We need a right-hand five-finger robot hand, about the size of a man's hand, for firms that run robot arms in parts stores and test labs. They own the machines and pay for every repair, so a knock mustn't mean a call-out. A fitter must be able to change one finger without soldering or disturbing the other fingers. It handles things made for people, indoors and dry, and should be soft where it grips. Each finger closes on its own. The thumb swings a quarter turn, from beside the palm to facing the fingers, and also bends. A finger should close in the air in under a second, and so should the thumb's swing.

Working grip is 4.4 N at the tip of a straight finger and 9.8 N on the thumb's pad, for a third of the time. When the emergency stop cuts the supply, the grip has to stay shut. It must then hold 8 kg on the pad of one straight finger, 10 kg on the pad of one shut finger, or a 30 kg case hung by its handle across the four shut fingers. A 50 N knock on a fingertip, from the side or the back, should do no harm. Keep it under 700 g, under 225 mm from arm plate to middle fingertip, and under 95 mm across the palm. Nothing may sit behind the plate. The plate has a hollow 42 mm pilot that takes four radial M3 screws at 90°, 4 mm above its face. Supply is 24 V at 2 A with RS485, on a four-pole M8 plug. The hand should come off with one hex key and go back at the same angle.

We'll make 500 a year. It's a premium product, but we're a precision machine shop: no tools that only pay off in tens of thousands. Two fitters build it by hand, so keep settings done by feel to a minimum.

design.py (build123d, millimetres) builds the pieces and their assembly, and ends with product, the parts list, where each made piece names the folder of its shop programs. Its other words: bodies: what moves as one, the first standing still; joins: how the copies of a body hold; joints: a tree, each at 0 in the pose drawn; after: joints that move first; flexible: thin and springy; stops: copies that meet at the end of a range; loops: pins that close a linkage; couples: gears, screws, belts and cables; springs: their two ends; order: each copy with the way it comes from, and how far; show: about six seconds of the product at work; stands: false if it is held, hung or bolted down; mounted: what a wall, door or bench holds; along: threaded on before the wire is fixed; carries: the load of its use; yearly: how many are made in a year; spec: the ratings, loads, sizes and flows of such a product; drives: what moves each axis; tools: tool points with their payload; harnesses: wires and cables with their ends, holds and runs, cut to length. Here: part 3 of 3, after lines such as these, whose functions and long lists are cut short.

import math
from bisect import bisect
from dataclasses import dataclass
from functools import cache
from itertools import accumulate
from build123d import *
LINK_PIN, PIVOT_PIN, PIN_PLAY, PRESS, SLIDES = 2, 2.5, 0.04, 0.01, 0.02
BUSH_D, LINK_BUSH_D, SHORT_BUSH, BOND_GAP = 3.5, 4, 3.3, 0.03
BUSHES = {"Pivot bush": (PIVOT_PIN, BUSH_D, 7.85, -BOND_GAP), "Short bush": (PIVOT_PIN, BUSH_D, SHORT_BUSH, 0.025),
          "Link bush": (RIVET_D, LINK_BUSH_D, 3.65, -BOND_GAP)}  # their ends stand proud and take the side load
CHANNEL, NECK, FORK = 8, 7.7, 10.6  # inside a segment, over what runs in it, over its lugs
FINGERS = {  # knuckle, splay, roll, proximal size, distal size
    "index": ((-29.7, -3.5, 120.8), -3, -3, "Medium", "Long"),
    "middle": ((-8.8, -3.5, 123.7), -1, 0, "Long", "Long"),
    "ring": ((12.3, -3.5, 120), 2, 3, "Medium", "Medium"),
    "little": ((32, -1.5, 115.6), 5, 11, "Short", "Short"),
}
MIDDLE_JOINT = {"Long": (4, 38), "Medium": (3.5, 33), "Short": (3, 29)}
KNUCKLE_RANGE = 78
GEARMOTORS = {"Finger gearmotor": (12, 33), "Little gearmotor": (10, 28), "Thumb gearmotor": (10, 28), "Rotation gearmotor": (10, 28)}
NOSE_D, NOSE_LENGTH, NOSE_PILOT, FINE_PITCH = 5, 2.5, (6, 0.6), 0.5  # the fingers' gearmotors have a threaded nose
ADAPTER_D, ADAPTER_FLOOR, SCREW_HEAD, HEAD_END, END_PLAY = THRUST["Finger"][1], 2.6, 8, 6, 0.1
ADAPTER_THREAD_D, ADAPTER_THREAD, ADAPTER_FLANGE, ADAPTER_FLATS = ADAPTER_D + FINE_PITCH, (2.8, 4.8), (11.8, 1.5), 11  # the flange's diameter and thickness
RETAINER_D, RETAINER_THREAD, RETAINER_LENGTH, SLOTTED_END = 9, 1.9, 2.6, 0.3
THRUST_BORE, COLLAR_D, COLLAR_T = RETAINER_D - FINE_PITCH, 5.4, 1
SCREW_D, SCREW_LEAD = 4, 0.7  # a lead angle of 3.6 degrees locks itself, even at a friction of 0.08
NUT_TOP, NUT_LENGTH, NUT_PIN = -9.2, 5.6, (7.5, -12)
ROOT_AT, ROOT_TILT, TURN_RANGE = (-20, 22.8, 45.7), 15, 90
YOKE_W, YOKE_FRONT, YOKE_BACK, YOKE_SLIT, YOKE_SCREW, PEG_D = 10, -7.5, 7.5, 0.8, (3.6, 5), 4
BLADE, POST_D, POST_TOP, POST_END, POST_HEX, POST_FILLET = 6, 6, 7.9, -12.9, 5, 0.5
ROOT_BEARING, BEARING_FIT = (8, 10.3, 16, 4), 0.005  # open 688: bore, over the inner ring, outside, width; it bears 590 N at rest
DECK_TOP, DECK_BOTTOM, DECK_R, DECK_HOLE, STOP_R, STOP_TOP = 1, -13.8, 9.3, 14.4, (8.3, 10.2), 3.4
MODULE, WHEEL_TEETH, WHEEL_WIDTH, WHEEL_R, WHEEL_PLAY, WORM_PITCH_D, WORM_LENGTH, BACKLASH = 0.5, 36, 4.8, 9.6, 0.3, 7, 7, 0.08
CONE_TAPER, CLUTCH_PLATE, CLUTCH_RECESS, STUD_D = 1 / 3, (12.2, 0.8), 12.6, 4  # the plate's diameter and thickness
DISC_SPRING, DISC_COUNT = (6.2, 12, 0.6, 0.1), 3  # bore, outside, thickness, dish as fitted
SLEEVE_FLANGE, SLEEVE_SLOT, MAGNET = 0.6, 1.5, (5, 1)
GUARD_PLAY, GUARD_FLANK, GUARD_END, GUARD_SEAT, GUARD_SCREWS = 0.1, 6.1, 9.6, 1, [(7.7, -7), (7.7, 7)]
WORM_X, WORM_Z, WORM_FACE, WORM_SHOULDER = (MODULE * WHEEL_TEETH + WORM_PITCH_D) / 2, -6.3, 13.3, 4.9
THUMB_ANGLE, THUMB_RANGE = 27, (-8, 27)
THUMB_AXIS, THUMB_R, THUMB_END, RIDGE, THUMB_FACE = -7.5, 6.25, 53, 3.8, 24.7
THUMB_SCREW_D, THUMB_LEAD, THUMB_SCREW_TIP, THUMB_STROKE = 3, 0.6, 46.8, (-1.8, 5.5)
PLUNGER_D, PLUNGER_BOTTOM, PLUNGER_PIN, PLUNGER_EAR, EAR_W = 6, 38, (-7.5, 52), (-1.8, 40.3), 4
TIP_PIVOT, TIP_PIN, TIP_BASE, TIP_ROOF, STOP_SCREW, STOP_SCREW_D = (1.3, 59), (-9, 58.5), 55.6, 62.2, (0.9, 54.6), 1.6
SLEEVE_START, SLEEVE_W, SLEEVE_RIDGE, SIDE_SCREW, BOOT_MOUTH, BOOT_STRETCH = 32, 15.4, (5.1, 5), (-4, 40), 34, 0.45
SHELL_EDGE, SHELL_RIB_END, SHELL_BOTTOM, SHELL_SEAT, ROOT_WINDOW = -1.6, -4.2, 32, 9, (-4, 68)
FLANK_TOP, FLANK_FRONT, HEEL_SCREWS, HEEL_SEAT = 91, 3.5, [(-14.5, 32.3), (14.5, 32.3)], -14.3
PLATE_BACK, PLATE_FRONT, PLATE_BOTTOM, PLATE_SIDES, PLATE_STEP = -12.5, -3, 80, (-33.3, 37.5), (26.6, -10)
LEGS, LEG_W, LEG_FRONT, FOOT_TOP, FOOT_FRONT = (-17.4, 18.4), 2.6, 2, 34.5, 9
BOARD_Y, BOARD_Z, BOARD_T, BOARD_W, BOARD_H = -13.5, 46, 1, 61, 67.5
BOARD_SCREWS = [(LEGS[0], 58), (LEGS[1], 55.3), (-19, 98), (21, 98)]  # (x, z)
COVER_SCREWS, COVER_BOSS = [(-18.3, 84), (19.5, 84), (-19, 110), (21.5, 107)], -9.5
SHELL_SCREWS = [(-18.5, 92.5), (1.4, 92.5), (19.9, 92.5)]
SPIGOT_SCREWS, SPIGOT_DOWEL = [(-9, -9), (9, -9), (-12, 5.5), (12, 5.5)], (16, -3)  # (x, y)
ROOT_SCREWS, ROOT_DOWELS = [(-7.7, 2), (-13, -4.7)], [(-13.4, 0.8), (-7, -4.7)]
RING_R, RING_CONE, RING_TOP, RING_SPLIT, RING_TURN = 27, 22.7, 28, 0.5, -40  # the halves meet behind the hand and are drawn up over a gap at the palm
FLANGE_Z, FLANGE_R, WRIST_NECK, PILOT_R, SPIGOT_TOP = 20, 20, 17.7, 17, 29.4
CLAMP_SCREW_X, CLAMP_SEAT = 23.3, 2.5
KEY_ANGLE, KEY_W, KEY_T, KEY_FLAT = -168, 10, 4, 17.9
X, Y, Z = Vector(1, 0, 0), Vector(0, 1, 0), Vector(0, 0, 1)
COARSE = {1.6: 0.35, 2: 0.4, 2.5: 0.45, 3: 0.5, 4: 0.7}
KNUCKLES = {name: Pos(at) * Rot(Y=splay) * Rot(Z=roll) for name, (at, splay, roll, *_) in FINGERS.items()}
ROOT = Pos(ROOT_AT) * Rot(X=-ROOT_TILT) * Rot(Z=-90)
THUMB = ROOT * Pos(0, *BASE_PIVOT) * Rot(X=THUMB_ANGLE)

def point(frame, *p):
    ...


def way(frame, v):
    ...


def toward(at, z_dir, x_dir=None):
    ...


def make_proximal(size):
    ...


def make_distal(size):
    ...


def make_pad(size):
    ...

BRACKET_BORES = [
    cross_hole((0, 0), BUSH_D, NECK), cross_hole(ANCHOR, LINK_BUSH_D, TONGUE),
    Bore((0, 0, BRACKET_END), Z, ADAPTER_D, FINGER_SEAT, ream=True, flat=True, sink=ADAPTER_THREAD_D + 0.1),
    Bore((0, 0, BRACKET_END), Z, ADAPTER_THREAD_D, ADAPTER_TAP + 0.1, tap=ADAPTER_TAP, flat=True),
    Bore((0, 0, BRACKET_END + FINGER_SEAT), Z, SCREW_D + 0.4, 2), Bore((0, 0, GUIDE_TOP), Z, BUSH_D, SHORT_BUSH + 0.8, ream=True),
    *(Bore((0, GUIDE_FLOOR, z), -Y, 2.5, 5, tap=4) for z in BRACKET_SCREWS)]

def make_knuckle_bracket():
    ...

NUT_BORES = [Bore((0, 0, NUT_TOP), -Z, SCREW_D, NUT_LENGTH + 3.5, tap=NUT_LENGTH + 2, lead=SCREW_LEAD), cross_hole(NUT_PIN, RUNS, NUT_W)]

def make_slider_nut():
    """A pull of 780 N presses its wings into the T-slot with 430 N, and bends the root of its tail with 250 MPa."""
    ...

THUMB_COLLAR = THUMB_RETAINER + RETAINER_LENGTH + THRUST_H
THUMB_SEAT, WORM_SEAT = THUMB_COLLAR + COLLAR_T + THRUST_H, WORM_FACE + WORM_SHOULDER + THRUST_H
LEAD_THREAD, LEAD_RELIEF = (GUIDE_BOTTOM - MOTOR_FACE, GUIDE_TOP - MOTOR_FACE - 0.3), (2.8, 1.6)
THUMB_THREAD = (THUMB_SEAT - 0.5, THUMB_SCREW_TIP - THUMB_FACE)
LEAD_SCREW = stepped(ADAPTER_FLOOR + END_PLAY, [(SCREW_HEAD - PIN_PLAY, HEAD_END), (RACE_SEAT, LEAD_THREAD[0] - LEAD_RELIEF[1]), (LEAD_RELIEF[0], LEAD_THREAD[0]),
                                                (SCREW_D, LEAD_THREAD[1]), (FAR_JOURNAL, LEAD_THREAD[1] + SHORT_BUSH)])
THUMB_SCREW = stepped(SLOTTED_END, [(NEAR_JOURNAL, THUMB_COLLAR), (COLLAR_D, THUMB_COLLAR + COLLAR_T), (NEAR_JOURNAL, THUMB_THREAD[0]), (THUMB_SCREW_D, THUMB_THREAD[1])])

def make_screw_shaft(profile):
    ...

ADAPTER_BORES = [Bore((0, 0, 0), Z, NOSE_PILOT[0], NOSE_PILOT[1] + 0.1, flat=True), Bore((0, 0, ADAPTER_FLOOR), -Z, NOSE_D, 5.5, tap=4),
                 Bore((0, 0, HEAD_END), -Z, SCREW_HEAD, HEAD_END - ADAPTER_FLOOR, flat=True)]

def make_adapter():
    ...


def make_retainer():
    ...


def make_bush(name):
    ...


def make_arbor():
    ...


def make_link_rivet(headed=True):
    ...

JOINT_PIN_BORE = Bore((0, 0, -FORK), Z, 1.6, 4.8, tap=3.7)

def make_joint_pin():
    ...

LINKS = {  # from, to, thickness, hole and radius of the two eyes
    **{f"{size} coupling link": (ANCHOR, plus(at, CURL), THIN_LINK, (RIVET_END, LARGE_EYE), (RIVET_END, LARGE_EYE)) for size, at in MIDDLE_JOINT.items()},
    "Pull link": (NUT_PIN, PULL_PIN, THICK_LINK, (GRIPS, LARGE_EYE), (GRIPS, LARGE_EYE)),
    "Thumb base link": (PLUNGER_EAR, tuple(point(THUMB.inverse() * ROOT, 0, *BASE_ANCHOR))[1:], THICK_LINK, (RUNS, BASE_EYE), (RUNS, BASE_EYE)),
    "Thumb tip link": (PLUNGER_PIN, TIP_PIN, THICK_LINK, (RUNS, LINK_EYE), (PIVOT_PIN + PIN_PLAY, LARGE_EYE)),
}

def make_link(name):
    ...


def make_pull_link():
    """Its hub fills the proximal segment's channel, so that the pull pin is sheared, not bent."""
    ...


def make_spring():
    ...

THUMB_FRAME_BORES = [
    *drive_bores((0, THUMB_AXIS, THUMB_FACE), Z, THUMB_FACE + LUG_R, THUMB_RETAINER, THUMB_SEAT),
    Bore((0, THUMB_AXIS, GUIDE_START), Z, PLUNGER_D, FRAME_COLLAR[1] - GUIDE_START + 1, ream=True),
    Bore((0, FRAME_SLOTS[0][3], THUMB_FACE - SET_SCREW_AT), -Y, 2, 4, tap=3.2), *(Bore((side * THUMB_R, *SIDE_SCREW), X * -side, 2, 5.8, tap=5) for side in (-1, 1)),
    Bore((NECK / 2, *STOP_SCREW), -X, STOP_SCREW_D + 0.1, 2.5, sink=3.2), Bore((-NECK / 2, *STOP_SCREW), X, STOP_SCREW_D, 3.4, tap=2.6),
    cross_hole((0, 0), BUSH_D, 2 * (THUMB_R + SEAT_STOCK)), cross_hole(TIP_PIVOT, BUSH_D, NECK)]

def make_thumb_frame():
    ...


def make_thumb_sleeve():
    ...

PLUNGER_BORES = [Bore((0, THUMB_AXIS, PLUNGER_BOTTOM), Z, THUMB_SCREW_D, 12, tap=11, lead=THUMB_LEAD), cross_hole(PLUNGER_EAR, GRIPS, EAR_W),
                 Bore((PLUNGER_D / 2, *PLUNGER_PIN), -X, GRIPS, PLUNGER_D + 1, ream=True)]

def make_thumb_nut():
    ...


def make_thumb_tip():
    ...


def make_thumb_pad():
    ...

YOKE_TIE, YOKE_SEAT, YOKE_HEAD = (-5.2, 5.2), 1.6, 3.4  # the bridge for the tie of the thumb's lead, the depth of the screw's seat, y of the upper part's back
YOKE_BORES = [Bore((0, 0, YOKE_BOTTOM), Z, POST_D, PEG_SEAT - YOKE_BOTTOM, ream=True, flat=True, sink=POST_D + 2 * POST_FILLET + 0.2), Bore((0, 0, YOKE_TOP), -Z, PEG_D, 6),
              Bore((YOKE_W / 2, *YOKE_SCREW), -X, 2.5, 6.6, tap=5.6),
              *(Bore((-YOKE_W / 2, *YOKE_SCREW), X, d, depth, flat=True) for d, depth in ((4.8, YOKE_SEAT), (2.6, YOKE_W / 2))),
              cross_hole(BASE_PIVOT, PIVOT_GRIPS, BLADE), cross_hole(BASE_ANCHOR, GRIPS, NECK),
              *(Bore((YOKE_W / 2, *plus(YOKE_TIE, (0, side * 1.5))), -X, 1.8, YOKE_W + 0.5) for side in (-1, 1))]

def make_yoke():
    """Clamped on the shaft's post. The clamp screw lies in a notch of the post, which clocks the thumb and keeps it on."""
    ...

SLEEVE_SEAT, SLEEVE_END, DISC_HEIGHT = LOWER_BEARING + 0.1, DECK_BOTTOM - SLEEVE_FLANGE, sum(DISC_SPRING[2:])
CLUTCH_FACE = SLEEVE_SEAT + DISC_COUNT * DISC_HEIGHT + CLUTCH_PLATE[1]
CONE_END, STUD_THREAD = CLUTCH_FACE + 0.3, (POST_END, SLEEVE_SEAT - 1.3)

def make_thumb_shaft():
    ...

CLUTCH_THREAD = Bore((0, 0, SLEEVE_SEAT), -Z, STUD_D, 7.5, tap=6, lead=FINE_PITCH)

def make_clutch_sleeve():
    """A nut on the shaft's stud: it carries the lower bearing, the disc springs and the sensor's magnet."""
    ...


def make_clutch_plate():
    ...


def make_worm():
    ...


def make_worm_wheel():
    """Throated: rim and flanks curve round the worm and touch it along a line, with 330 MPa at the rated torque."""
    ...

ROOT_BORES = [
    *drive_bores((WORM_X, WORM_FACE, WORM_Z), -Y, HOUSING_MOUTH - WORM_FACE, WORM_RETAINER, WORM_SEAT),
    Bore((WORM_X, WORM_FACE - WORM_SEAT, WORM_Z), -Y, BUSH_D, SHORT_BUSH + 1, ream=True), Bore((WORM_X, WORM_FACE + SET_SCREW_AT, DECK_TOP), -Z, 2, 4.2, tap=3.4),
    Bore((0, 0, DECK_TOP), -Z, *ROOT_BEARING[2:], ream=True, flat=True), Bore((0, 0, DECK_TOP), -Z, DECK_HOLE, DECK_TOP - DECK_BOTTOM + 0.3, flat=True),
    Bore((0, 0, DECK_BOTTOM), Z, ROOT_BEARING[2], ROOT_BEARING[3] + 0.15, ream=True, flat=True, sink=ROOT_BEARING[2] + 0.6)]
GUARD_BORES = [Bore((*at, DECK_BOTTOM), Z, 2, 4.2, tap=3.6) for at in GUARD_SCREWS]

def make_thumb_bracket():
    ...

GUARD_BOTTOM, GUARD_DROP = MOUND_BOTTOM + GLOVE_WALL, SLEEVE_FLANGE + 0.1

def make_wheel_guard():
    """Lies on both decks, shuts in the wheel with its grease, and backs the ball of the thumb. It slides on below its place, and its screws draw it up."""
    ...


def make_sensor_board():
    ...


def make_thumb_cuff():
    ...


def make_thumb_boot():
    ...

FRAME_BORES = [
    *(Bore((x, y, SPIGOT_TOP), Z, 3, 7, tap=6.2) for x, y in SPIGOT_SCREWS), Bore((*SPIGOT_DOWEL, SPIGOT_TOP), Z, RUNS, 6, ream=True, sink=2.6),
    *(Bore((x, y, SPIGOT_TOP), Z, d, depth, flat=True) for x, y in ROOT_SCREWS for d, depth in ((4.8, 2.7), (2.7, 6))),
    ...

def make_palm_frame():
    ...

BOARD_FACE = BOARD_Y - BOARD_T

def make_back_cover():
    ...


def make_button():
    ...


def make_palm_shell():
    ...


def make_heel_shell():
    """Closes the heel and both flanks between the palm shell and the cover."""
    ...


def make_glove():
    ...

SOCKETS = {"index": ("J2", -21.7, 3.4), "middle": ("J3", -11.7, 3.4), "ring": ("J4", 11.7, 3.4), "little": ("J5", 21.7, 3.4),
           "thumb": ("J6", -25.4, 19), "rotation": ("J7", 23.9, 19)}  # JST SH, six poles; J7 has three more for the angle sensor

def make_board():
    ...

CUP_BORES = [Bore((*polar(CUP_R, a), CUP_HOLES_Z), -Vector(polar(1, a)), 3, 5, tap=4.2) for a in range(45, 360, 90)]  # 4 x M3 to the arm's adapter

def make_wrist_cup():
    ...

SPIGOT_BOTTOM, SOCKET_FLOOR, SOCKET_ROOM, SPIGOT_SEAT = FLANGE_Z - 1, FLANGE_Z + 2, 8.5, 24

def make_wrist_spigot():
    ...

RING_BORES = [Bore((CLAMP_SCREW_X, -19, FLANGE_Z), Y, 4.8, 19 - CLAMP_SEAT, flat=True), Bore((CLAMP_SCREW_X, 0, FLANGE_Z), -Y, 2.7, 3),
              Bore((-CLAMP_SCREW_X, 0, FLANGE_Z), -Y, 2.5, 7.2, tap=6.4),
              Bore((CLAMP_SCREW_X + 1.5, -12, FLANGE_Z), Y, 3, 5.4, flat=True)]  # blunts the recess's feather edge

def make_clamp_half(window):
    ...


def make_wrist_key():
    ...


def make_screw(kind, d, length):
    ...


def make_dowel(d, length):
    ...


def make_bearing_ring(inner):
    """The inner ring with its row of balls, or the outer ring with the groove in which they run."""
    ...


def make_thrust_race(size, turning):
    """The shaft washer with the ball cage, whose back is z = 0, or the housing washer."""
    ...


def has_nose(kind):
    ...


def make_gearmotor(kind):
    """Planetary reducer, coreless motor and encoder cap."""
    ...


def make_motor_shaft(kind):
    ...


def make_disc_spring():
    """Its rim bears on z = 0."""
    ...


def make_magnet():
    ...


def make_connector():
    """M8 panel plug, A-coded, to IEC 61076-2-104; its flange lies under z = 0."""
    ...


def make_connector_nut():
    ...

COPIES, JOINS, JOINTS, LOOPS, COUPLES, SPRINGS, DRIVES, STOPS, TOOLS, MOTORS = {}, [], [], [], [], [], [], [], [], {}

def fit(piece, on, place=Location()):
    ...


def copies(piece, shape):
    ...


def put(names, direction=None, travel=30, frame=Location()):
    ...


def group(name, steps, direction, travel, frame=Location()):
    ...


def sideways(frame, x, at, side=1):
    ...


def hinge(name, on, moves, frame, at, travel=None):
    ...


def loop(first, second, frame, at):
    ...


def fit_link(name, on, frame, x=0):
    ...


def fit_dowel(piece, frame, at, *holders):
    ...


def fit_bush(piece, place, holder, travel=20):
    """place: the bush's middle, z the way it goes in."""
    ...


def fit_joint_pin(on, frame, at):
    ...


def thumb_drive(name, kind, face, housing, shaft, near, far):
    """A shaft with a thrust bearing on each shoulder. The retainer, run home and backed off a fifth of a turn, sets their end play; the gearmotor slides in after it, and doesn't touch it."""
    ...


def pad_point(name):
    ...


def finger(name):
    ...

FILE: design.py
def root_bearing(z, seat, direction):
    """Pressed onto its seat on the bench; its outer ring then slides into the bracket."""
    rings = [fit("Root bearing inner ring", "yoke", ROOT * Pos(Z=z)), fit("Root bearing outer ring", "hand", ROOT * Pos(Z=z))]
    JOINS.append([rings[0], seat, "press"])
    return [put(seat), put(rings, direction, 20, ROOT)]


def standing_dowel(x, y, z, holder):
    name = fit("Link pin", "hand", Pos(x, y, z))
    JOINS.append([name, holder, "press"])
    return name


def thumb_root():
    bracket, face = fit("Thumb bracket", "hand", ROOT), ROOT * toward((WORM_X, WORM_FACE, WORM_Z), -Y, X)
    worm, wheel = fit("Worm", "worm", face), fit("Worm wheel", "yoke", ROOT * Pos(Z=WORM_Z))
    shaft, sleeve = fit("Thumb shaft", "yoke", ROOT), fit("Clutch sleeve", "yoke", ROOT)
    stack = [fit("Clutch plate", "yoke", ROOT * Pos(Z=CLUTCH_FACE - CLUTCH_PLATE[1] / 2)),
             *(fit("Disc spring", "yoke", ROOT * toward((0, 0, SLEEVE_SEAT + (k + 0.5) * DISC_HEIGHT), Z if k % 2 else -Z) * Pos(Z=-DISC_HEIGHT / 2)) for k in reversed(range(DISC_COUNT)))]
    magnet = fit("Sensor magnet", "yoke", ROOT * Pos(Z=SLEEVE_END))
    guard, sensor = fit("Wheel guard", "hand", ROOT), fit("Sensor board", "hand", ROOT * Pos(Z=GUARD_BOTTOM))
    JOINS.extend([[magnet, sleeve, "glue"], [sensor, guard, "glue"]])
    JOINTS.append({"name": "thumb rotation", "type": "hinge", "on": "hand", "moves": "yoke", "at": point(ROOT, 0, 0, WORM_Z), "axis": way(ROOT, -Z), "range": [0, TURN_RANGE]})
    COUPLES.append({"follows": "worm", "drive": "thumb rotation", "ratio": -WHEEL_TEETH, "between": [worm, wheel]})
    steps = [
        put(bracket), fit_bush("Short bush", face * toward((0, 0, WORM_SEAT + SHORT_BUSH / 2), -Z), bracket),
        *thumb_drive("rotation", "Rotation gearmotor", face, bracket, worm, WORM_FACE - WORM_SHOULDER, WORM_FACE + WORM_SHOULDER), put(wheel, -X, 25, ROOT),
        *group("shaft", root_bearing(DECK_TOP - ROOT_BEARING[3], shaft, -Z), Z, 20, ROOT), *(put(name, -Z, 15, ROOT) for name in stack),
        *group("clutch", root_bearing(DECK_BOTTOM, sleeve, Z), -Z, 10, ROOT), put(magnet, -Z, 5, ROOT),
        {"group": "guard", "steps": [put(guard), put(sensor, -Z, 5, ROOT)]}, put("@guard") | {"path": [way(ROOT, Z * -GUARD_DROP), way(ROOT, X * -25)]},
        put([fit("Guard screw", "hand", ROOT * toward((*at, DECK_BOTTOM - GUARD_SEAT), -Z)) for at in GUARD_SCREWS], -Z, 10, ROOT)]
    # 1.7 mN m (2.5 at the current limit) x 43 x 0.75 x 36 x 0.33 for the worm; a free quarter turn takes 0.82 s.
    # The sensor under the shaft reads the thumb's own angle, behind the clutch, so a slip loses no position.
    DRIVES.append({"joint": "thumb rotation", "by": MOTORS["rotation"][0], "rated": 0.65, "peak": 0.96, "speed": 110})
    return [{"group": "thumb root", "steps": steps}, put("@thumb root") | {"path": [Z * (DOWEL_RISE + 0.1), Y * 40]},
            put([fit("Root screw", "hand", toward((x, y, SPIGOT_TOP + 2.7), -Z)) for x, y in ROOT_SCREWS], -Z)]

def thumb():
    face, anchor = THUMB * Pos(0, THUMB_AXIS, THUMB_FACE), LINKS["Thumb base link"][1]
    yoke, cuff = fit("Thumb yoke", "yoke", ROOT), fit("Thumb cuff", "yoke", ROOT)
    frame, nut, screw = fit("Thumb frame", "thumb", THUMB), fit("Thumb nut", "thumb slider", THUMB), fit("Thumb lead screw", "thumb screw", face)
    tip, pad = fit("Thumb tip", "thumb tip", THUMB), fit("Thumb pad", "thumb tip", THUMB)
    JOINS.extend([[pad, tip, "overmould"], [cuff, yoke, "snap"], [yoke, "Thumb shaft-1", "clamp"]])
    hinge("thumb flexion", "yoke", "thumb", THUMB, (0, 0), THUMB_RANGE)
    hinge("thumb tip joint", "thumb", "thumb tip", THUMB, TIP_PIVOT)
    JOINTS.append({"name": "thumb slider", "type": "slide", "on": "thumb", "moves": "thumb slider", "at": point(THUMB, 0, THUMB_AXIS, PLUNGER_EAR[1]), "axis": way(THUMB, Z), "range": THUMB_STROKE})
    hinge("thumb base link", "thumb slider", "thumb base link", THUMB, PLUNGER_EAR)
    hinge("thumb tip link", "thumb slider", "thumb tip link", THUMB, PLUNGER_PIN)
    loop("thumb base link", "yoke", THUMB, anchor)
    loop("thumb tip link", "thumb tip", THUMB, TIP_PIN)
    COUPLES.append({"follows": "thumb screw", "drive": "thumb slider", "ratio": -360 / THUMB_LEAD, "between": [screw, nut]})
    slider = [put(nut), put(fit_link("Thumb base link", "thumb base link", THUMB), Y, 15, THUMB), fit_dowel("Ear pin", THUMB, PLUNGER_EAR, nut),
              put(fit_link("Thumb tip link", "thumb tip link", THUMB), Z, 15, THUMB), fit_dowel("Nut pin", THUMB, PLUNGER_PIN, nut)]
    stop = fit("Stop screw", "thumb", sideways(THUMB, NECK / 2 - 0.08, STOP_SCREW))
    STOPS.extend([{"joint": "thumb slider", "at": THUMB_STROKE[1], "between": [nut, stop]},
                  *({"joint": "thumb rotation", "at": end, "between": [yoke, "Thumb bracket-1"]} for end in (0, TURN_RANGE))])
    steps = [
        put(frame), *(fit_bush("Short bush", sideways(THUMB, side * (BLADE + END_PLAY + SHORT_BUSH) / 2, (0, 0), -side), frame) for side in (-1, 1)),
        *thumb_drive("thumb", "Thumb gearmotor", face, frame, screw, THUMB_COLLAR, THUMB_COLLAR + COLLAR_T), *group("thumb slider", slider, Z, 65, THUMB),
        put(stop, X, 12, THUMB), fit_bush("Pivot bush", sideways(THUMB, 0, TIP_PIVOT, -1), frame), put(fit("Thumb sleeve", "thumb", THUMB), Z, 35, THUMB),
        *(put(fit("Sleeve screw", "thumb", sideways(THUMB, side * (SLEEVE_W / 2 - 0.1), SIDE_SCREW, side)), X * side, 10, THUMB) for side in (-1, 1)),
        *group("thumb tip", [put(tip), put(pad, Y, 20, THUMB)], Z, 15, THUMB), *fit_joint_pin("thumb tip", THUMB, TIP_PIVOT), *fit_joint_pin("thumb tip", THUMB, TIP_PIN),
        put(yoke, Y, 20, ROOT), fit_dowel("Base pin", THUMB, (0, 0), yoke), fit_dowel("Link pin", THUMB, anchor, yoke)]
    # 1.7 mN m (2.5 at the current limit) x 31 x 0.8, a screw of efficiency 0.29 and a guide of 0.8 push 102 N (150) on an arm of 9.7 to 10.7 mm.
    # At the limit the tip, whose coupled lever is 92 mm, presses with 16 N; the free 6.4 mm stroke takes 0.7 s.
    DRIVES.append({"joint": "thumb flexion", "by": MOTORS["thumb"][0], "rated": 0.99, "peak": 1.45, "speed": 50})
    TOOLS.append({"on": pad, "at": point(THUMB, 0, 2, 75), "payload_kg": 1})
    clamp = fit("Yoke screw", "yoke", sideways(ROOT, YOKE_SEAT - YOKE_W / 2, YOKE_SCREW, -1))
    return [*group("thumb", steps, Z, 15, ROOT), put(clamp, -X, 12, ROOT), put(cuff, Z, 15, ROOT)]


def clamp_screw(turn):
    return put(fit("Clamp screw", "hand", Rot(Z=turn) * toward((CLAMP_SCREW_X, -CLAMP_SEAT, FLANGE_Z), -Y)), -Y, 25, Rot(Z=turn))


DOWELS = {"Link pin": (LINK_PIN, 6), "Pull pin": (LINK_PIN, 14), "Ear pin": (LINK_PIN, 4), "Nut pin": (LINK_PIN, 5), "Knuckle pin": (PIVOT_PIN, 14), "Base pin": (PIVOT_PIN, 12)}
HARD_PINS, DOWEL_RISE = ("Link pin", "Pull pin", "Knuckle pin", "Base pin"), 2.4
SCREWS = {"Bracket screw": ("sunk", 2.5, 5), "Root screw": ("cap", 2.5, 6), "Clamp screw": ("cap", 2.5, 8), "Spigot screw": ("cap", 3, 10),
          "Board screw": ("pan", 2, 4), "Shell screw": ("pan", 2, 16), "Heel screw": ("pan", 2, 5), "Motor set screw": ("set", 2, 2), "Yoke screw": ("cap", 2.5, 8), "Guard screw": ("pan", 2, 4),
          "Cover screw": ("pan", 2.2, 13), "Pin screw": ("slotted", 1.6, 3), "Sleeve screw": ("cross sunk", 2, 5), "Stop screw": ("cross sunk", STOP_SCREW_D, 7)}
STANDARDS = {"sunk": "ISO10642", "cap": "ISO4762", "pan": "ISO7045", "set": "ISO4026"}
# Retainers, adapters, gearmotor noses, the clutch sleeve (1 N m) and all fastening screws in metal go in with thread-locker; lead screws, guides, bushes, worm and clutch are greased.
# Knuckle pins are also bonded with retaining compound, only on the end that goes in last, so that none reaches the bush.
ORDER = [
    put(fit("Palm frame", "hand")), put([standing_dowel(*at, FOOT_TOP + DOWEL_RISE - DOWELS["Link pin"][1], "Palm frame-1") for at in ROOT_DOWELS], Z, 8),
    *(step for name in FINGERS for step in finger(name)), *thumb_root(),
    *group("spigot", [put(fit("Wrist spigot", "hand")), put(standing_dowel(*SPIGOT_DOWEL, SPIGOT_TOP - 2.5, "Wrist spigot-1"), Z),
                      put(fit("Wrist connector", "hand", Pos(Z=SPIGOT_BOTTOM)), -Z), put(fit("Connector nut", "hand", Pos(Z=SOCKET_FLOOR)), Z)], -Z, 20),
    put([fit("Spigot screw", "hand", toward((x, y, SPIGOT_SEAT), -Z)) for x, y in SPIGOT_SCREWS], -Z),
    *thumb(),
    put(fit("Main board", "hand", Location(Plane.XZ.offset(-BOARD_Y)) * Pos(Y=BOARD_Z)), -Y),
    put([fit("Board screw", "hand", toward((x, BOARD_FACE, z), -Y)) for x, z in BOARD_SCREWS], -Y),
    put(fit("Palm shell", "hand")) | {"path": [[0, 15, 0], [50, 30, 0]]},
    put([fit("Shell screw", "hand", toward((x, SHELL_SEAT, z), Y)) for x, z in SHELL_SCREWS], Y),
    put(fit("Heel shell", "hand"), -Y, 35), put([fit("Heel screw", "hand", toward((x, HEEL_SEAT, z), -Y)) for x, z in HEEL_SCREWS], -Y),
    *group("cover", [put(fit("Back cover", "hand")), put(fit("Button", "hand"), Y)], -Y, 30),
    put([fit("Cover screw", "hand", toward((x, PLATE_FRONT, z), Y)) for x, z in COVER_SCREWS], Y),
    put(fit("Glove", "hand"), -Z, 90), put(fit("Thumb boot", "thumb", THUMB), Z, 100, THUMB),
    put(fit("Wrist cup", "hand"), -Z),
    *group("front clamp", [put(fit("Front clamp half", "hand", Rot(Z=RING_TURN))),
                           put(fit("Wrist key", "hand", Pos(Z=FLANGE_Z) * Rot(Z=KEY_ANGLE - 90)), -X, 15, Rot(Z=KEY_ANGLE))], -Y, 30, Rot(Z=RING_TURN)),
    put(fit("Rear clamp half", "hand", Rot(Z=RING_TURN + 180)), Y, 30, Rot(Z=RING_TURN)),
    clamp_screw(RING_TURN), clamp_screw(RING_TURN + 180)]
JOINS.append(["Glove-1", "Palm shell-1", "press"])


def thread(male, d, pitch, start, end):
    return {"male": male, "d": d, "pitch": pitch, "from": [0, 0, start], "to": [0, 0, end]}


def made(name, material, finish, bores=(), threads=(), **more):
    tapped = [{"male": False, "d": b.d, "pitch": b.pitch, "from": b.at, "to": Vector(b.at) + b.along * b.tap} for b in bores if b.tap]
    return {name: {"folder": name.lower().replace(" ", "_"), "material": material, "finish": finish, "threads": tapped + list(threads), **more}}


def gearmotor(name, ratio):
    rating, grams = {12: ("7 W, 22000 rpm free, 12 mN m stalled, 0.1 mH", 19), 10: ("4.3 W, 30000 rpm free, 5.5 mN m stalled, 0.1 mH", 12)}[GEARMOTORS[name][0]]
    text = "coreless gear motor {} x {}, 12 V {}, {}:1 planetary gearbox, two-channel encoder".format(*GEARMOTORS[name], rating, ratio)
    nose = [thread(True, NOSE_D, FINE_PITCH, NOSE_PILOT[1], NOSE_LENGTH)] if has_nose(name) else []
    return {name: {"bought": text, "material": "steel", "finish": "stainless steel", "grams": grams, "threads": nose},
            name + " shaft": {"bought": text, "material": "steel", "finish": "stainless steel", "grams": 0.2}}


def bearing(name, parts, text):
    return {f"{name} {part}": {"bought": text, "material": "bearing steel 100Cr6", "finish": "steel", "grams": grams} for part, grams in parts.items()}


def motor_harness(name, way_to_plug, amps, after, holds=None):
    """A gearmotor's own six leads, from its encoder cap to its socket on the board."""
    (motor, _), face = MOTORS[name]
    length, tag = GEARMOTORS[COPIES[motor][0]][1], name.upper()
    cores = [(f"{tag}_M1", "red", amps), (f"{tag}_M2", "white", amps), ("GND", "black", 0.01), ("+3V3", "blue", 0.01), (f"{tag}_A", "yellow", 0.001), (f"{tag}_B", "green", 0.001)]
    return {"name": f"{name.capitalize()} motor lead", "after": after, "holds": holds or {}, "runs": [["motor", *way_to_plug, "plug"]],
            "ends": {"motor": {"on": motor, "by": "lead", "at": point(face, 0, 0, -length), "out": way(face, -Z), "row": way(face, Y if name == "little" else X), "pitch": 0.8},
                     "plug": {"board": "Main board-1", "ref": SOCKETS[name][0], "keyed": "each lead is cut to reach its own socket"}},
            "wires": [[net, f"motor.{k}", f"plug.{k}", f"AWG32 silicone {colour}", load] for k, (net, colour, load) in enumerate(cores, 1)]}


def with_sensor(harness, run):
    """Adds the angle sensor's three wires, from the pads under its board to the last poles of the plug."""
    cores = [("GND", "black", 0.015), ("+3V3", "blue", 0.015), ("ANGLE", "orange", 0.001)]
    harness["ends"]["sensor"] = {"board": "Sensor board-1", "ref": "J1", "out": way(ROOT, Y), "after": "Sensor board-1"}
    harness["runs"].append(["sensor", *run])
    harness["wires"] += [[net, f"sensor.{k}", f"plug.{6 + k}", f"AWG32 silicone {colour}", load] for k, (net, colour, load) in enumerate(cores, 1)]
    return harness


if __name__ == "__main__":
    assembly = Compound(children=[
        *copies("Palm frame", make_palm_frame()),  # Palm frame
        *copies("Back cover", make_back_cover()),  # Back cover
        *copies("Button", make_button()),  # Button
        *copies("Palm shell", make_palm_shell()),  # Palm shell
        *copies("Heel shell", make_heel_shell()),  # Heel shell
        *copies("Glove", make_glove()),  # Glove
        *copies("Main board", make_board()),  # Main board
        *copies("Wrist spigot", make_wrist_spigot()),  # Wrist spigot
        *copies("Wrist cup", make_wrist_cup()),  # Wrist cup
        *copies("Front clamp half", make_clamp_half(window=True)),  # Front clamp half
        *copies("Rear clamp half", make_clamp_half(window=False)),  # Rear clamp half
        *copies("Wrist key", make_wrist_key()),  # Wrist key
        *copies("Knuckle bracket", make_knuckle_bracket()),  # Knuckle bracket
        *copies("Slider nut", make_slider_nut()),  # Slider nut
        *copies("Lead screw", make_screw_shaft(LEAD_SCREW)),  # Lead screw
        *copies("Bearing retainer", make_retainer()),  # Bearing retainer
        *copies("Motor adapter", make_adapter()),  # Motor adapter
        *copies("Pivot bush", make_bush("Pivot bush")),  # Pivot bush
        *copies("Short bush", make_bush("Short bush")),  # Short bush
        *copies("Link bush", make_bush("Link bush")),  # Link bush
        *copies("Link rivet", make_link_rivet()),  # Link rivet
        *copies("Spring arbor", make_arbor()),  # Spring arbor
        *copies("Joint pin", make_joint_pin()),  # Joint pin
        *copies("Finger spring", make_spring()),  # Finger spring
        *copies("Pull link", make_pull_link()),  # Pull link
        *copies("Long proximal segment", make_proximal("Long")),  # Long proximal segment
        *copies("Long distal segment", make_distal("Long")),  # Long distal segment
        *copies("Long finger pad", make_pad("Long")),  # Long finger pad
        *copies("Long coupling link", make_link("Long coupling link")),  # Long coupling link
        *copies("Medium proximal segment", make_proximal("Medium")),  # Medium proximal segment
        *copies("Medium distal segment", make_distal("Medium")),  # Medium distal segment
        *copies("Medium finger pad", make_pad("Medium")),  # Medium finger pad
        *copies("Medium coupling link", make_link("Medium coupling link")),  # Medium coupling link
        *copies("Short proximal segment", make_proximal("Short")),  # Short proximal segment
        *copies("Short distal segment", make_distal("Short")),  # Short distal segment
        *copies("Short finger pad", make_pad("Short")),  # Short finger pad
        *copies("Short coupling link", make_link("Short coupling link")),  # Short coupling link
        *copies("Thumb bracket", make_thumb_bracket()),  # Thumb bracket
        *copies("Worm", make_worm()),  # Worm
        *copies("Worm wheel", make_worm_wheel()),  # Worm wheel
        *copies("Thumb shaft", make_thumb_shaft()),  # Thumb shaft
        *copies("Clutch sleeve", make_clutch_sleeve()),  # Clutch sleeve
        *copies("Clutch plate", make_clutch_plate()),  # Clutch plate
        *copies("Wheel guard", make_wheel_guard()),  # Wheel guard
        *copies("Sensor board", make_sensor_board()),  # Sensor board
        *copies("Thumb yoke", make_yoke()),  # Thumb yoke
        *copies("Thumb cuff", make_thumb_cuff()),  # Thumb cuff
        *copies("Thumb frame", make_thumb_frame()),  # Thumb frame
        *copies("Thumb sleeve", make_thumb_sleeve()),  # Thumb sleeve
        *copies("Thumb boot", make_thumb_boot()),  # Thumb boot
        *copies("Thumb lead screw", make_screw_shaft(THUMB_SCREW)),  # Thumb lead screw
        *copies("Thumb nut", make_thumb_nut()),  # Thumb nut
        *copies("Thumb base link", make_link("Thumb base link")),  # Thumb base link
        *copies("Thumb tip link", make_link("Thumb tip link")),  # Thumb tip link
        *copies("Thumb tip", make_thumb_tip()),  # Thumb tip
        *copies("Thumb pad", make_thumb_pad()),  # Thumb pad
        *copies("Finger gearmotor", make_gearmotor("Finger gearmotor")),  # Finger gearmotor
        *copies("Finger gearmotor shaft", make_motor_shaft("Finger gearmotor")),  # Finger gearmotor shaft
        *copies("Little gearmotor", make_gearmotor("Little gearmotor")),  # Little gearmotor
        *copies("Little gearmotor shaft", make_motor_shaft("Little gearmotor")),  # Little gearmotor shaft
        *copies("Thumb gearmotor", make_gearmotor("Thumb gearmotor")),  # Thumb gearmotor
        *copies("Thumb gearmotor shaft", make_motor_shaft("Thumb gearmotor")),  # Thumb gearmotor shaft
        *copies("Rotation gearmotor", make_gearmotor("Rotation gearmotor")),  # Rotation gearmotor
        *copies("Rotation gearmotor shaft", make_motor_shaft("Rotation gearmotor")),  # Rotation gearmotor shaft
        *copies("Finger thrust bearing shaft race", make_thrust_race("Finger", turning=True)),  # Finger thrust bearing shaft race
        *copies("Finger thrust bearing housing race", make_thrust_race("Finger", turning=False)),  # Finger thrust bearing housing race
        *copies("Thumb thrust bearing shaft race", make_thrust_race("Thumb", turning=True)),  # Thumb thrust bearing shaft race
        *copies("Thumb thrust bearing housing race", make_thrust_race("Thumb", turning=False)),  # Thumb thrust bearing housing race
        *copies("Root bearing inner ring", make_bearing_ring(inner=True)),  # Root bearing inner ring
        *copies("Root bearing outer ring", make_bearing_ring(inner=False)),  # Root bearing outer ring
        *copies("Link pin", make_dowel(*DOWELS["Link pin"])),  # Link pin
        *copies("Pull pin", make_dowel(*DOWELS["Pull pin"])),  # Pull pin
        *copies("Ear pin", make_dowel(*DOWELS["Ear pin"])),  # Ear pin
        *copies("Nut pin", make_dowel(*DOWELS["Nut pin"])),  # Nut pin
        *copies("Knuckle pin", make_dowel(*DOWELS["Knuckle pin"])),  # Knuckle pin
        *copies("Base pin", make_dowel(*DOWELS["Base pin"])),  # Base pin
        *copies("Bracket screw", make_screw(*SCREWS["Bracket screw"])),  # Bracket screw
        *copies("Root screw", make_screw(*SCREWS["Root screw"])),  # Root screw
        *copies("Clamp screw", make_screw(*SCREWS["Clamp screw"])),  # Clamp screw
        *copies("Spigot screw", make_screw(*SCREWS["Spigot screw"])),  # Spigot screw
        *copies("Board screw", make_screw(*SCREWS["Board screw"])),  # Board screw
        *copies("Shell screw", make_screw(*SCREWS["Shell screw"])),  # Shell screw
        *copies("Heel screw", make_screw(*SCREWS["Heel screw"])),  # Heel screw
        *copies("Motor set screw", make_screw(*SCREWS["Motor set screw"])),  # Motor set screw
        *copies("Yoke screw", make_screw(*SCREWS["Yoke screw"])),  # Yoke screw
        *copies("Guard screw", make_screw(*SCREWS["Guard screw"])),  # Guard screw
        *copies("Sensor magnet", make_magnet()),  # Sensor magnet
        *copies("Disc spring", make_disc_spring()),  # Disc spring
        *copies("Cover screw", make_screw(*SCREWS["Cover screw"])),  # Cover screw
        *copies("Pin screw", make_screw(*SCREWS["Pin screw"])),  # Pin screw
        *copies("Sleeve screw", make_screw(*SCREWS["Sleeve screw"])),  # Sleeve screw
        *copies("Stop screw", make_screw(*SCREWS["Stop screw"])),  # Stop screw
        *copies("Wrist connector", make_connector()),  # Wrist connector
        *copies("Connector nut", make_connector_nut()),  # Connector nut
    ])

ALLOY, HARD_ALLOY, CAST_ALLOY = "aluminium 6061-T6", "aluminium 7075-T6", "aluminium A356"  # the castings are treated to T6
BAR_STEEL, SHEET_STEEL, HARD_STEEL, BRONZE = "stainless steel 303", "stainless steel 304", "stainless steel 420", "phosphor bronze"  # 420 bar comes tempered to about 22 HRC
RIVET_STEEL = "stainless steel 304"  # bright bar, solution annealed and drawn (EN 10088-3, 2H)
SATIN, GREEN, STEEL = "#d3d0c2 satin aluminium", "#78855f rubber", "stainless steel"
WIRED = "Main board-1"
CLOSED, OPEN = ({f"{name} knuckle": angle for name in FINGERS} for angle in (KNUCKLE_RANGE - 3, 0))

product = {
    "name": "Five-finger robot hand, right",
    "yearly": 500,
    "pieces": {
        **made("Palm frame", HARD_ALLOY, SATIN, FRAME_BORES), **made("Back cover", "PC-ABS", "#f4f4f2 plastic"), **made("Button", "silicone", "#4d624b rubber"),
        **made("Palm shell", "PC-ABS", "#78855f plastic"), **made("Heel shell", "PA12", "grey plastic"), **made("Glove", "silicone", GREEN, flexible=True), **made("Main board", "FR4", "green plastic"),
        **made("Wrist spigot", ALLOY, SATIN), **made("Wrist cup", ALLOY, SATIN, CUP_BORES), **made("Wrist key", SHEET_STEEL, STEEL),
        **made("Front clamp half", ALLOY, SATIN, RING_BORES), **made("Rear clamp half", ALLOY, SATIN, RING_BORES),
        **made("Knuckle bracket", HARD_ALLOY, SATIN, BRACKET_BORES), **made("Slider nut", BRONZE, "bronze", NUT_BORES),
        **made("Lead screw", BAR_STEEL, STEEL, threads=[thread(True, SCREW_D, SCREW_LEAD, *LEAD_THREAD)]),
        **made("Motor adapter", BRONZE, "bronze", ADAPTER_BORES, [thread(True, ADAPTER_THREAD_D, FINE_PITCH, *ADAPTER_THREAD)]),
        **made("Bearing retainer", BRONZE, "bronze", threads=[thread(True, RETAINER_D, FINE_PITCH, 0, RETAINER_THREAD)]),
        **{k: v for name in BUSHES for k, v in made(name, BRONZE, "bronze").items()}, **made("Joint pin", HARD_STEEL, STEEL, [JOINT_PIN_BORE]),
        **made("Finger spring", "spring steel", "blackened steel", flexible=True), **made("Spring arbor", "acetal (POM)", "black plastic"),
        **{k: v for name in LINKS for k, v in made(name, SHEET_STEEL, STEEL).items()}, **made("Thumb tip link", BRONZE, "bronze"),
        **made("Pull link", HARD_ALLOY, SATIN), **made("Link rivet", RIVET_STEEL, STEEL, set=True),
        **{k: v for size in MIDDLE_JOINT for k, v in (made(f"{size} proximal segment", CAST_ALLOY, SATIN) | made(f"{size} distal segment", CAST_ALLOY, SATIN)
                                                     | made(f"{size} finger pad", "silicone", GREEN)).items()},
        **made("Thumb bracket", HARD_ALLOY, SATIN, ROOT_BORES + GUARD_BORES), **made("Worm", HARD_STEEL, STEEL), **made("Worm wheel", BRONZE, "bronze"),
        **made("Clutch sleeve", BAR_STEEL, STEEL, [CLUTCH_THREAD]), **made("Clutch plate", SHEET_STEEL, STEEL),
        **made("Wheel guard", "PA12", "grey plastic"), **made("Sensor board", "FR4", "green plastic"),
        **made("Thumb shaft", HARD_STEEL, STEEL, threads=[thread(True, STUD_D, FINE_PITCH, *STUD_THREAD)]),
        **made("Thumb yoke", HARD_ALLOY, SATIN, YOKE_BORES), **made("Thumb cuff", "silicone", GREEN, flexible=True),
        **made("Thumb frame", HARD_ALLOY, SATIN, THUMB_FRAME_BORES), **made("Thumb sleeve", ALLOY, SATIN), **made("Thumb boot", "silicone", GREEN, flexible=True),
        **made("Thumb lead screw", BAR_STEEL, STEEL, threads=[thread(True, THUMB_SCREW_D, THUMB_LEAD, *THUMB_THREAD)]),
        **made("Thumb nut", BRONZE, "bronze", PLUNGER_BORES), **made("Thumb tip", CAST_ALLOY, SATIN), **made("Thumb pad", "silicone", GREEN),
        **gearmotor("Finger gearmotor", 12), **gearmotor("Little gearmotor", 16), **gearmotor("Thumb gearmotor", 31), **gearmotor("Rotation gearmotor", 43),
        **bearing("Finger thrust bearing", {"shaft race": 0.8, "housing race": 0.5}, "thrust ball bearing F5-10M, 5 x 10 x 4"),
        **bearing("Thumb thrust bearing", {"shaft race": 0.5, "housing race": 0.4}, "thrust ball bearing F3-8M, 3 x 8 x 3.5"),
        **bearing("Root bearing", {"inner ring": 1, "outer ring": 2.1}, "ball bearing 688 open, 8 x 16 x 4"),
        **{name: {"bought": f"ISO2338 {d}x{length}"} for name, (d, length) in DOWELS.items() if name not in HARD_PINS},
        **{name: {"bought": "hardened dowel pin {} m6 x {}, 58 HRC (ISO 8734)".format(*DOWELS[name]), "material": "bearing steel 100Cr6", "finish": "steel"} for name in HARD_PINS},
        "Disc spring": {"bought": "disc spring 12 x 6.2 x 0.6, 0.95 high when free (DIN 2093)", "material": "spring steel", "finish": "blackened steel", "flexible": True},
        "Sensor magnet": {"bought": "disc magnet {} x {}, N35, magnetised across its diameter".format(*MAGNET), "material": "steel", "finish": "nickel"},
        **{name: {"bought": f"{STANDARDS[kind]} M{d}x{length}"} for name, (kind, d, length) in SCREWS.items() if kind in STANDARDS},
        "Cover screw": {"bought": "TAPPING 2.2x13"},
        "Pin screw": {"bought": "slotted large pan head screw M1.6x3", "material": "steel", "finish": STEEL, "threads": [thread(True, 1.6, COARSE[1.6], 0, -3)]},
        "Sleeve screw": {"bought": "cross recessed countersunk screw M2x5 (ISO 7046)", "material": "steel", "finish": STEEL, "threads": [thread(True, 2, COARSE[2], -1, -5)]},
        "Stop screw": {"bought": "cross recessed countersunk screw M1.6x7 (ISO 7046)", "material": "steel", "finish": STEEL, "threads": [thread(True, 1.6, COARSE[1.6], -1, -7)]},
        "Wrist connector": {"bought": "M8 panel connector, 4 pins, A-coded, 30 V 4 A, with leads", "material": "brass", "finish": "nickel", "grams": 5,
                            "threads": [thread(True, 8, FINE_PITCH, 0, 7)]},
        "Connector nut": {"bought": "panel nut M8x0.5", "material": "brass", "finish": "nickel", "threads": [thread(False, 8, FINE_PITCH, 0, 2)]},
    },
    "bodies": {on: [name for name in COPIES if COPIES[name][1] == on] for _, on, _ in COPIES.values()},
    "joins": JOINS, "joints": JOINTS, "loops": LOOPS, "couples": COUPLES, "springs": SPRINGS, "stops": STOPS, "drives": DRIVES, "tools": TOOLS,
    "order": ORDER,

    # 24 V, 2 A: from the arm through the wrist connector and the supply lead to J1, then a 2.5 A fuse, a two-way surge diode and a diode against reversed poles.
    # 12 V, 5 A: converter U1, for six bridges, whose limits add up to 4.5 A. U3 to U5 (0.85 A) feed index, middle and ring finger by J2 to J4,
    # U6 to U8 (0.65 A) the little finger and the thumb's two motors by J5 to J7.
    # These limits are mean currents, which the controller reads at the shunts and holds by 100 kHz PWM; their crests in a 0.1 mH winding are 1.0 and 0.8 A.
    # The bridges' own choppers trip above that, at 1.5 and 1.22 A, and by themselves hold a stalled motor to a mean of 0.9 and 0.7 A.
    # A motor reaches its limit at about half its free speed. Five there at once would draw 3.85 A, 2.1 A at 24 V with the converter's losses,
    # so the controller holds their joint draw to 3 A. Stalled they take 21 W; the controller then switches them off.
    # It turns the thumb only while the grip is unloaded.
    # 3.3 V, 0.2 A: converter U2, for controller U9, RS-485 driver U10, button, light, beeper, the six encoders, which share their motors' leads,
    # and the thumb's angle sensor, whose output goes by J7 to an analogue input.
    # U10's bus pins bear a reversed supply, and R22 keeps it off the bus while the controller is in reset.
    # The cover has no vent: the beeper sounds through it. J8 is the programming socket and stays empty.
    # Stop: the arm's stop circuit cuts the 24 V. Screws and worm lock themselves, so there are no brakes and a grip stays shut.
    "harnesses": [
        {"name": "Supply lead", "after": WIRED, "runs": [{"via": ["wrist", 31, (0, -9, 35), "board"], "cover": "twisted"}],
         "ends": {"wrist": {"on": "Wrist connector-1", "by": "lead", "at": (0, 0, SPIGOT_BOTTOM + 7), "out": Z, "row": X, "pitch": 1.3}, "board": {"board": "Main board-1", "ref": "J1"}},
         "wires": [["+24V", "wrist.1", "board.4", "AWG26 PTFE brown", 2], ["GND", "wrist.3", "board.3", "AWG26 PTFE blue", 2],
                   ["A", "wrist.4", "board.2", "AWG26 PTFE black", 0.06], ["B", "wrist.2", "board.1", "AWG26 PTFE white", 0.06]]},
        motor_harness("index", [22, (-24, -9, 37.5)], 0.52, WIRED), motor_harness("middle", [24, (-9.5, -10, 38.5)], 0.52, WIRED),
        motor_harness("ring", [22, (8.5, -9, 37.5)], 0.52, WIRED), motor_harness("little", [22, (23, -8, 38.5)], 0.45, WIRED),
        with_sensor(motor_harness("rotation", [21, (26, 7, 41.5), (23, 3.5, 38), "fork", 37, (23, -7.5, 36.2), (27, -11.5, 40.5), (27.5, -15.6, 45.5), (25.5, -17, 52)], 0.45, WIRED,
                                  {"fork": {"by": "tape", "on": "Palm frame-1", "at": (LEGS[1] + LEG_W / 2 + 1.3, -2.5, 35.5), "along": -Y},
                                   "can": {"by": "tape", "on": "Rotation gearmotor-1", "at": point(ROOT, WORM_X - 2.3, 26, WORM_Z - 5.2), "along": X}}),
                    [29, (-7, 11.5, 32), "can", 27, (18, 9.5, 36.2), (21, 5, 35.8), "fork"]),
        motor_harness("thumb", [22, point(ROOT, 2, -17, -3), point(ROOT, 6.2, -11, 4), "yoke", 38, point(ROOT, 7, 5, 5), point(ROOT, 10, 10, 4), (-13, 4.5, 57), "leg",
                                55, (-22, 3.5, 45), (-30, -4, 41), (-30, -13, 44), (-26, -17, 52)], 0.45, WIRED,
                      {"yoke": {"tie": "Thumb yoke-1", "at": point(ROOT, YOKE_W / 2 + 1.2, *YOKE_TIE), "along": way(ROOT, Y)},
                       "leg": {"tie": "Palm frame-1", "at": (LEGS[0], LEG_FRONT + 1.2, 51), "along": -Z}})],
    "show": [{"move": CLOSED, "seconds": 1}, {"move": OPEN, "seconds": 0.9}, {"move": {"thumb rotation": TURN_RANGE, "thumb flexion": THUMB_RANGE[0]}, "seconds": 0.9},
             {"move": {"index knuckle": 42, "middle knuckle": 42, "ring knuckle": 70, "little knuckle": 70, "thumb flexion": 22}, "seconds": 1.2},
             {"move": OPEN | {"thumb flexion": 0}, "seconds": 1}, {"move": {"thumb rotation": 0}, "seconds": 0.9}],
    # 30 kg hang in the four bent fingers: their weight on the knuckle pins, and their moment, which pulls each nut with 143 N
    "carries": [{"on": [name for name in COPIES if "proximal segment" in name], "newtons": 294, "way": direction} for direction in (Z, -Y)],
    "stands": False, "mounted": ["Wrist cup-1"],
    "spec": {"size": [None, None, 201], "grams": 580, "volts": 24, "watts": 48,
             "loads": [{"on": "Long finger pad-1", "newtons": 4.4, "way": -Y}, {"on": "Thumb pad-1", "newtons": 9.8, "way": way(THUMB, -Y)},  # at the tips
                       # 8 kg on the pad of one straight finger, the same as its nut feels it just off the stop, and a blow on the tip's side
                       {"on": "Long finger pad-2", "newtons": 78, "way": -Y, "at": pad_point("middle")},
                       {"on": "Slider nut-2", "newtons": 780, "way": Z, "at": point(KNUCKLES["middle"], 0, *NUT_PIN)},
                       {"on": "Long distal segment-1", "newtons": 50, "way": X, "at": pad_point("index")}]},
}
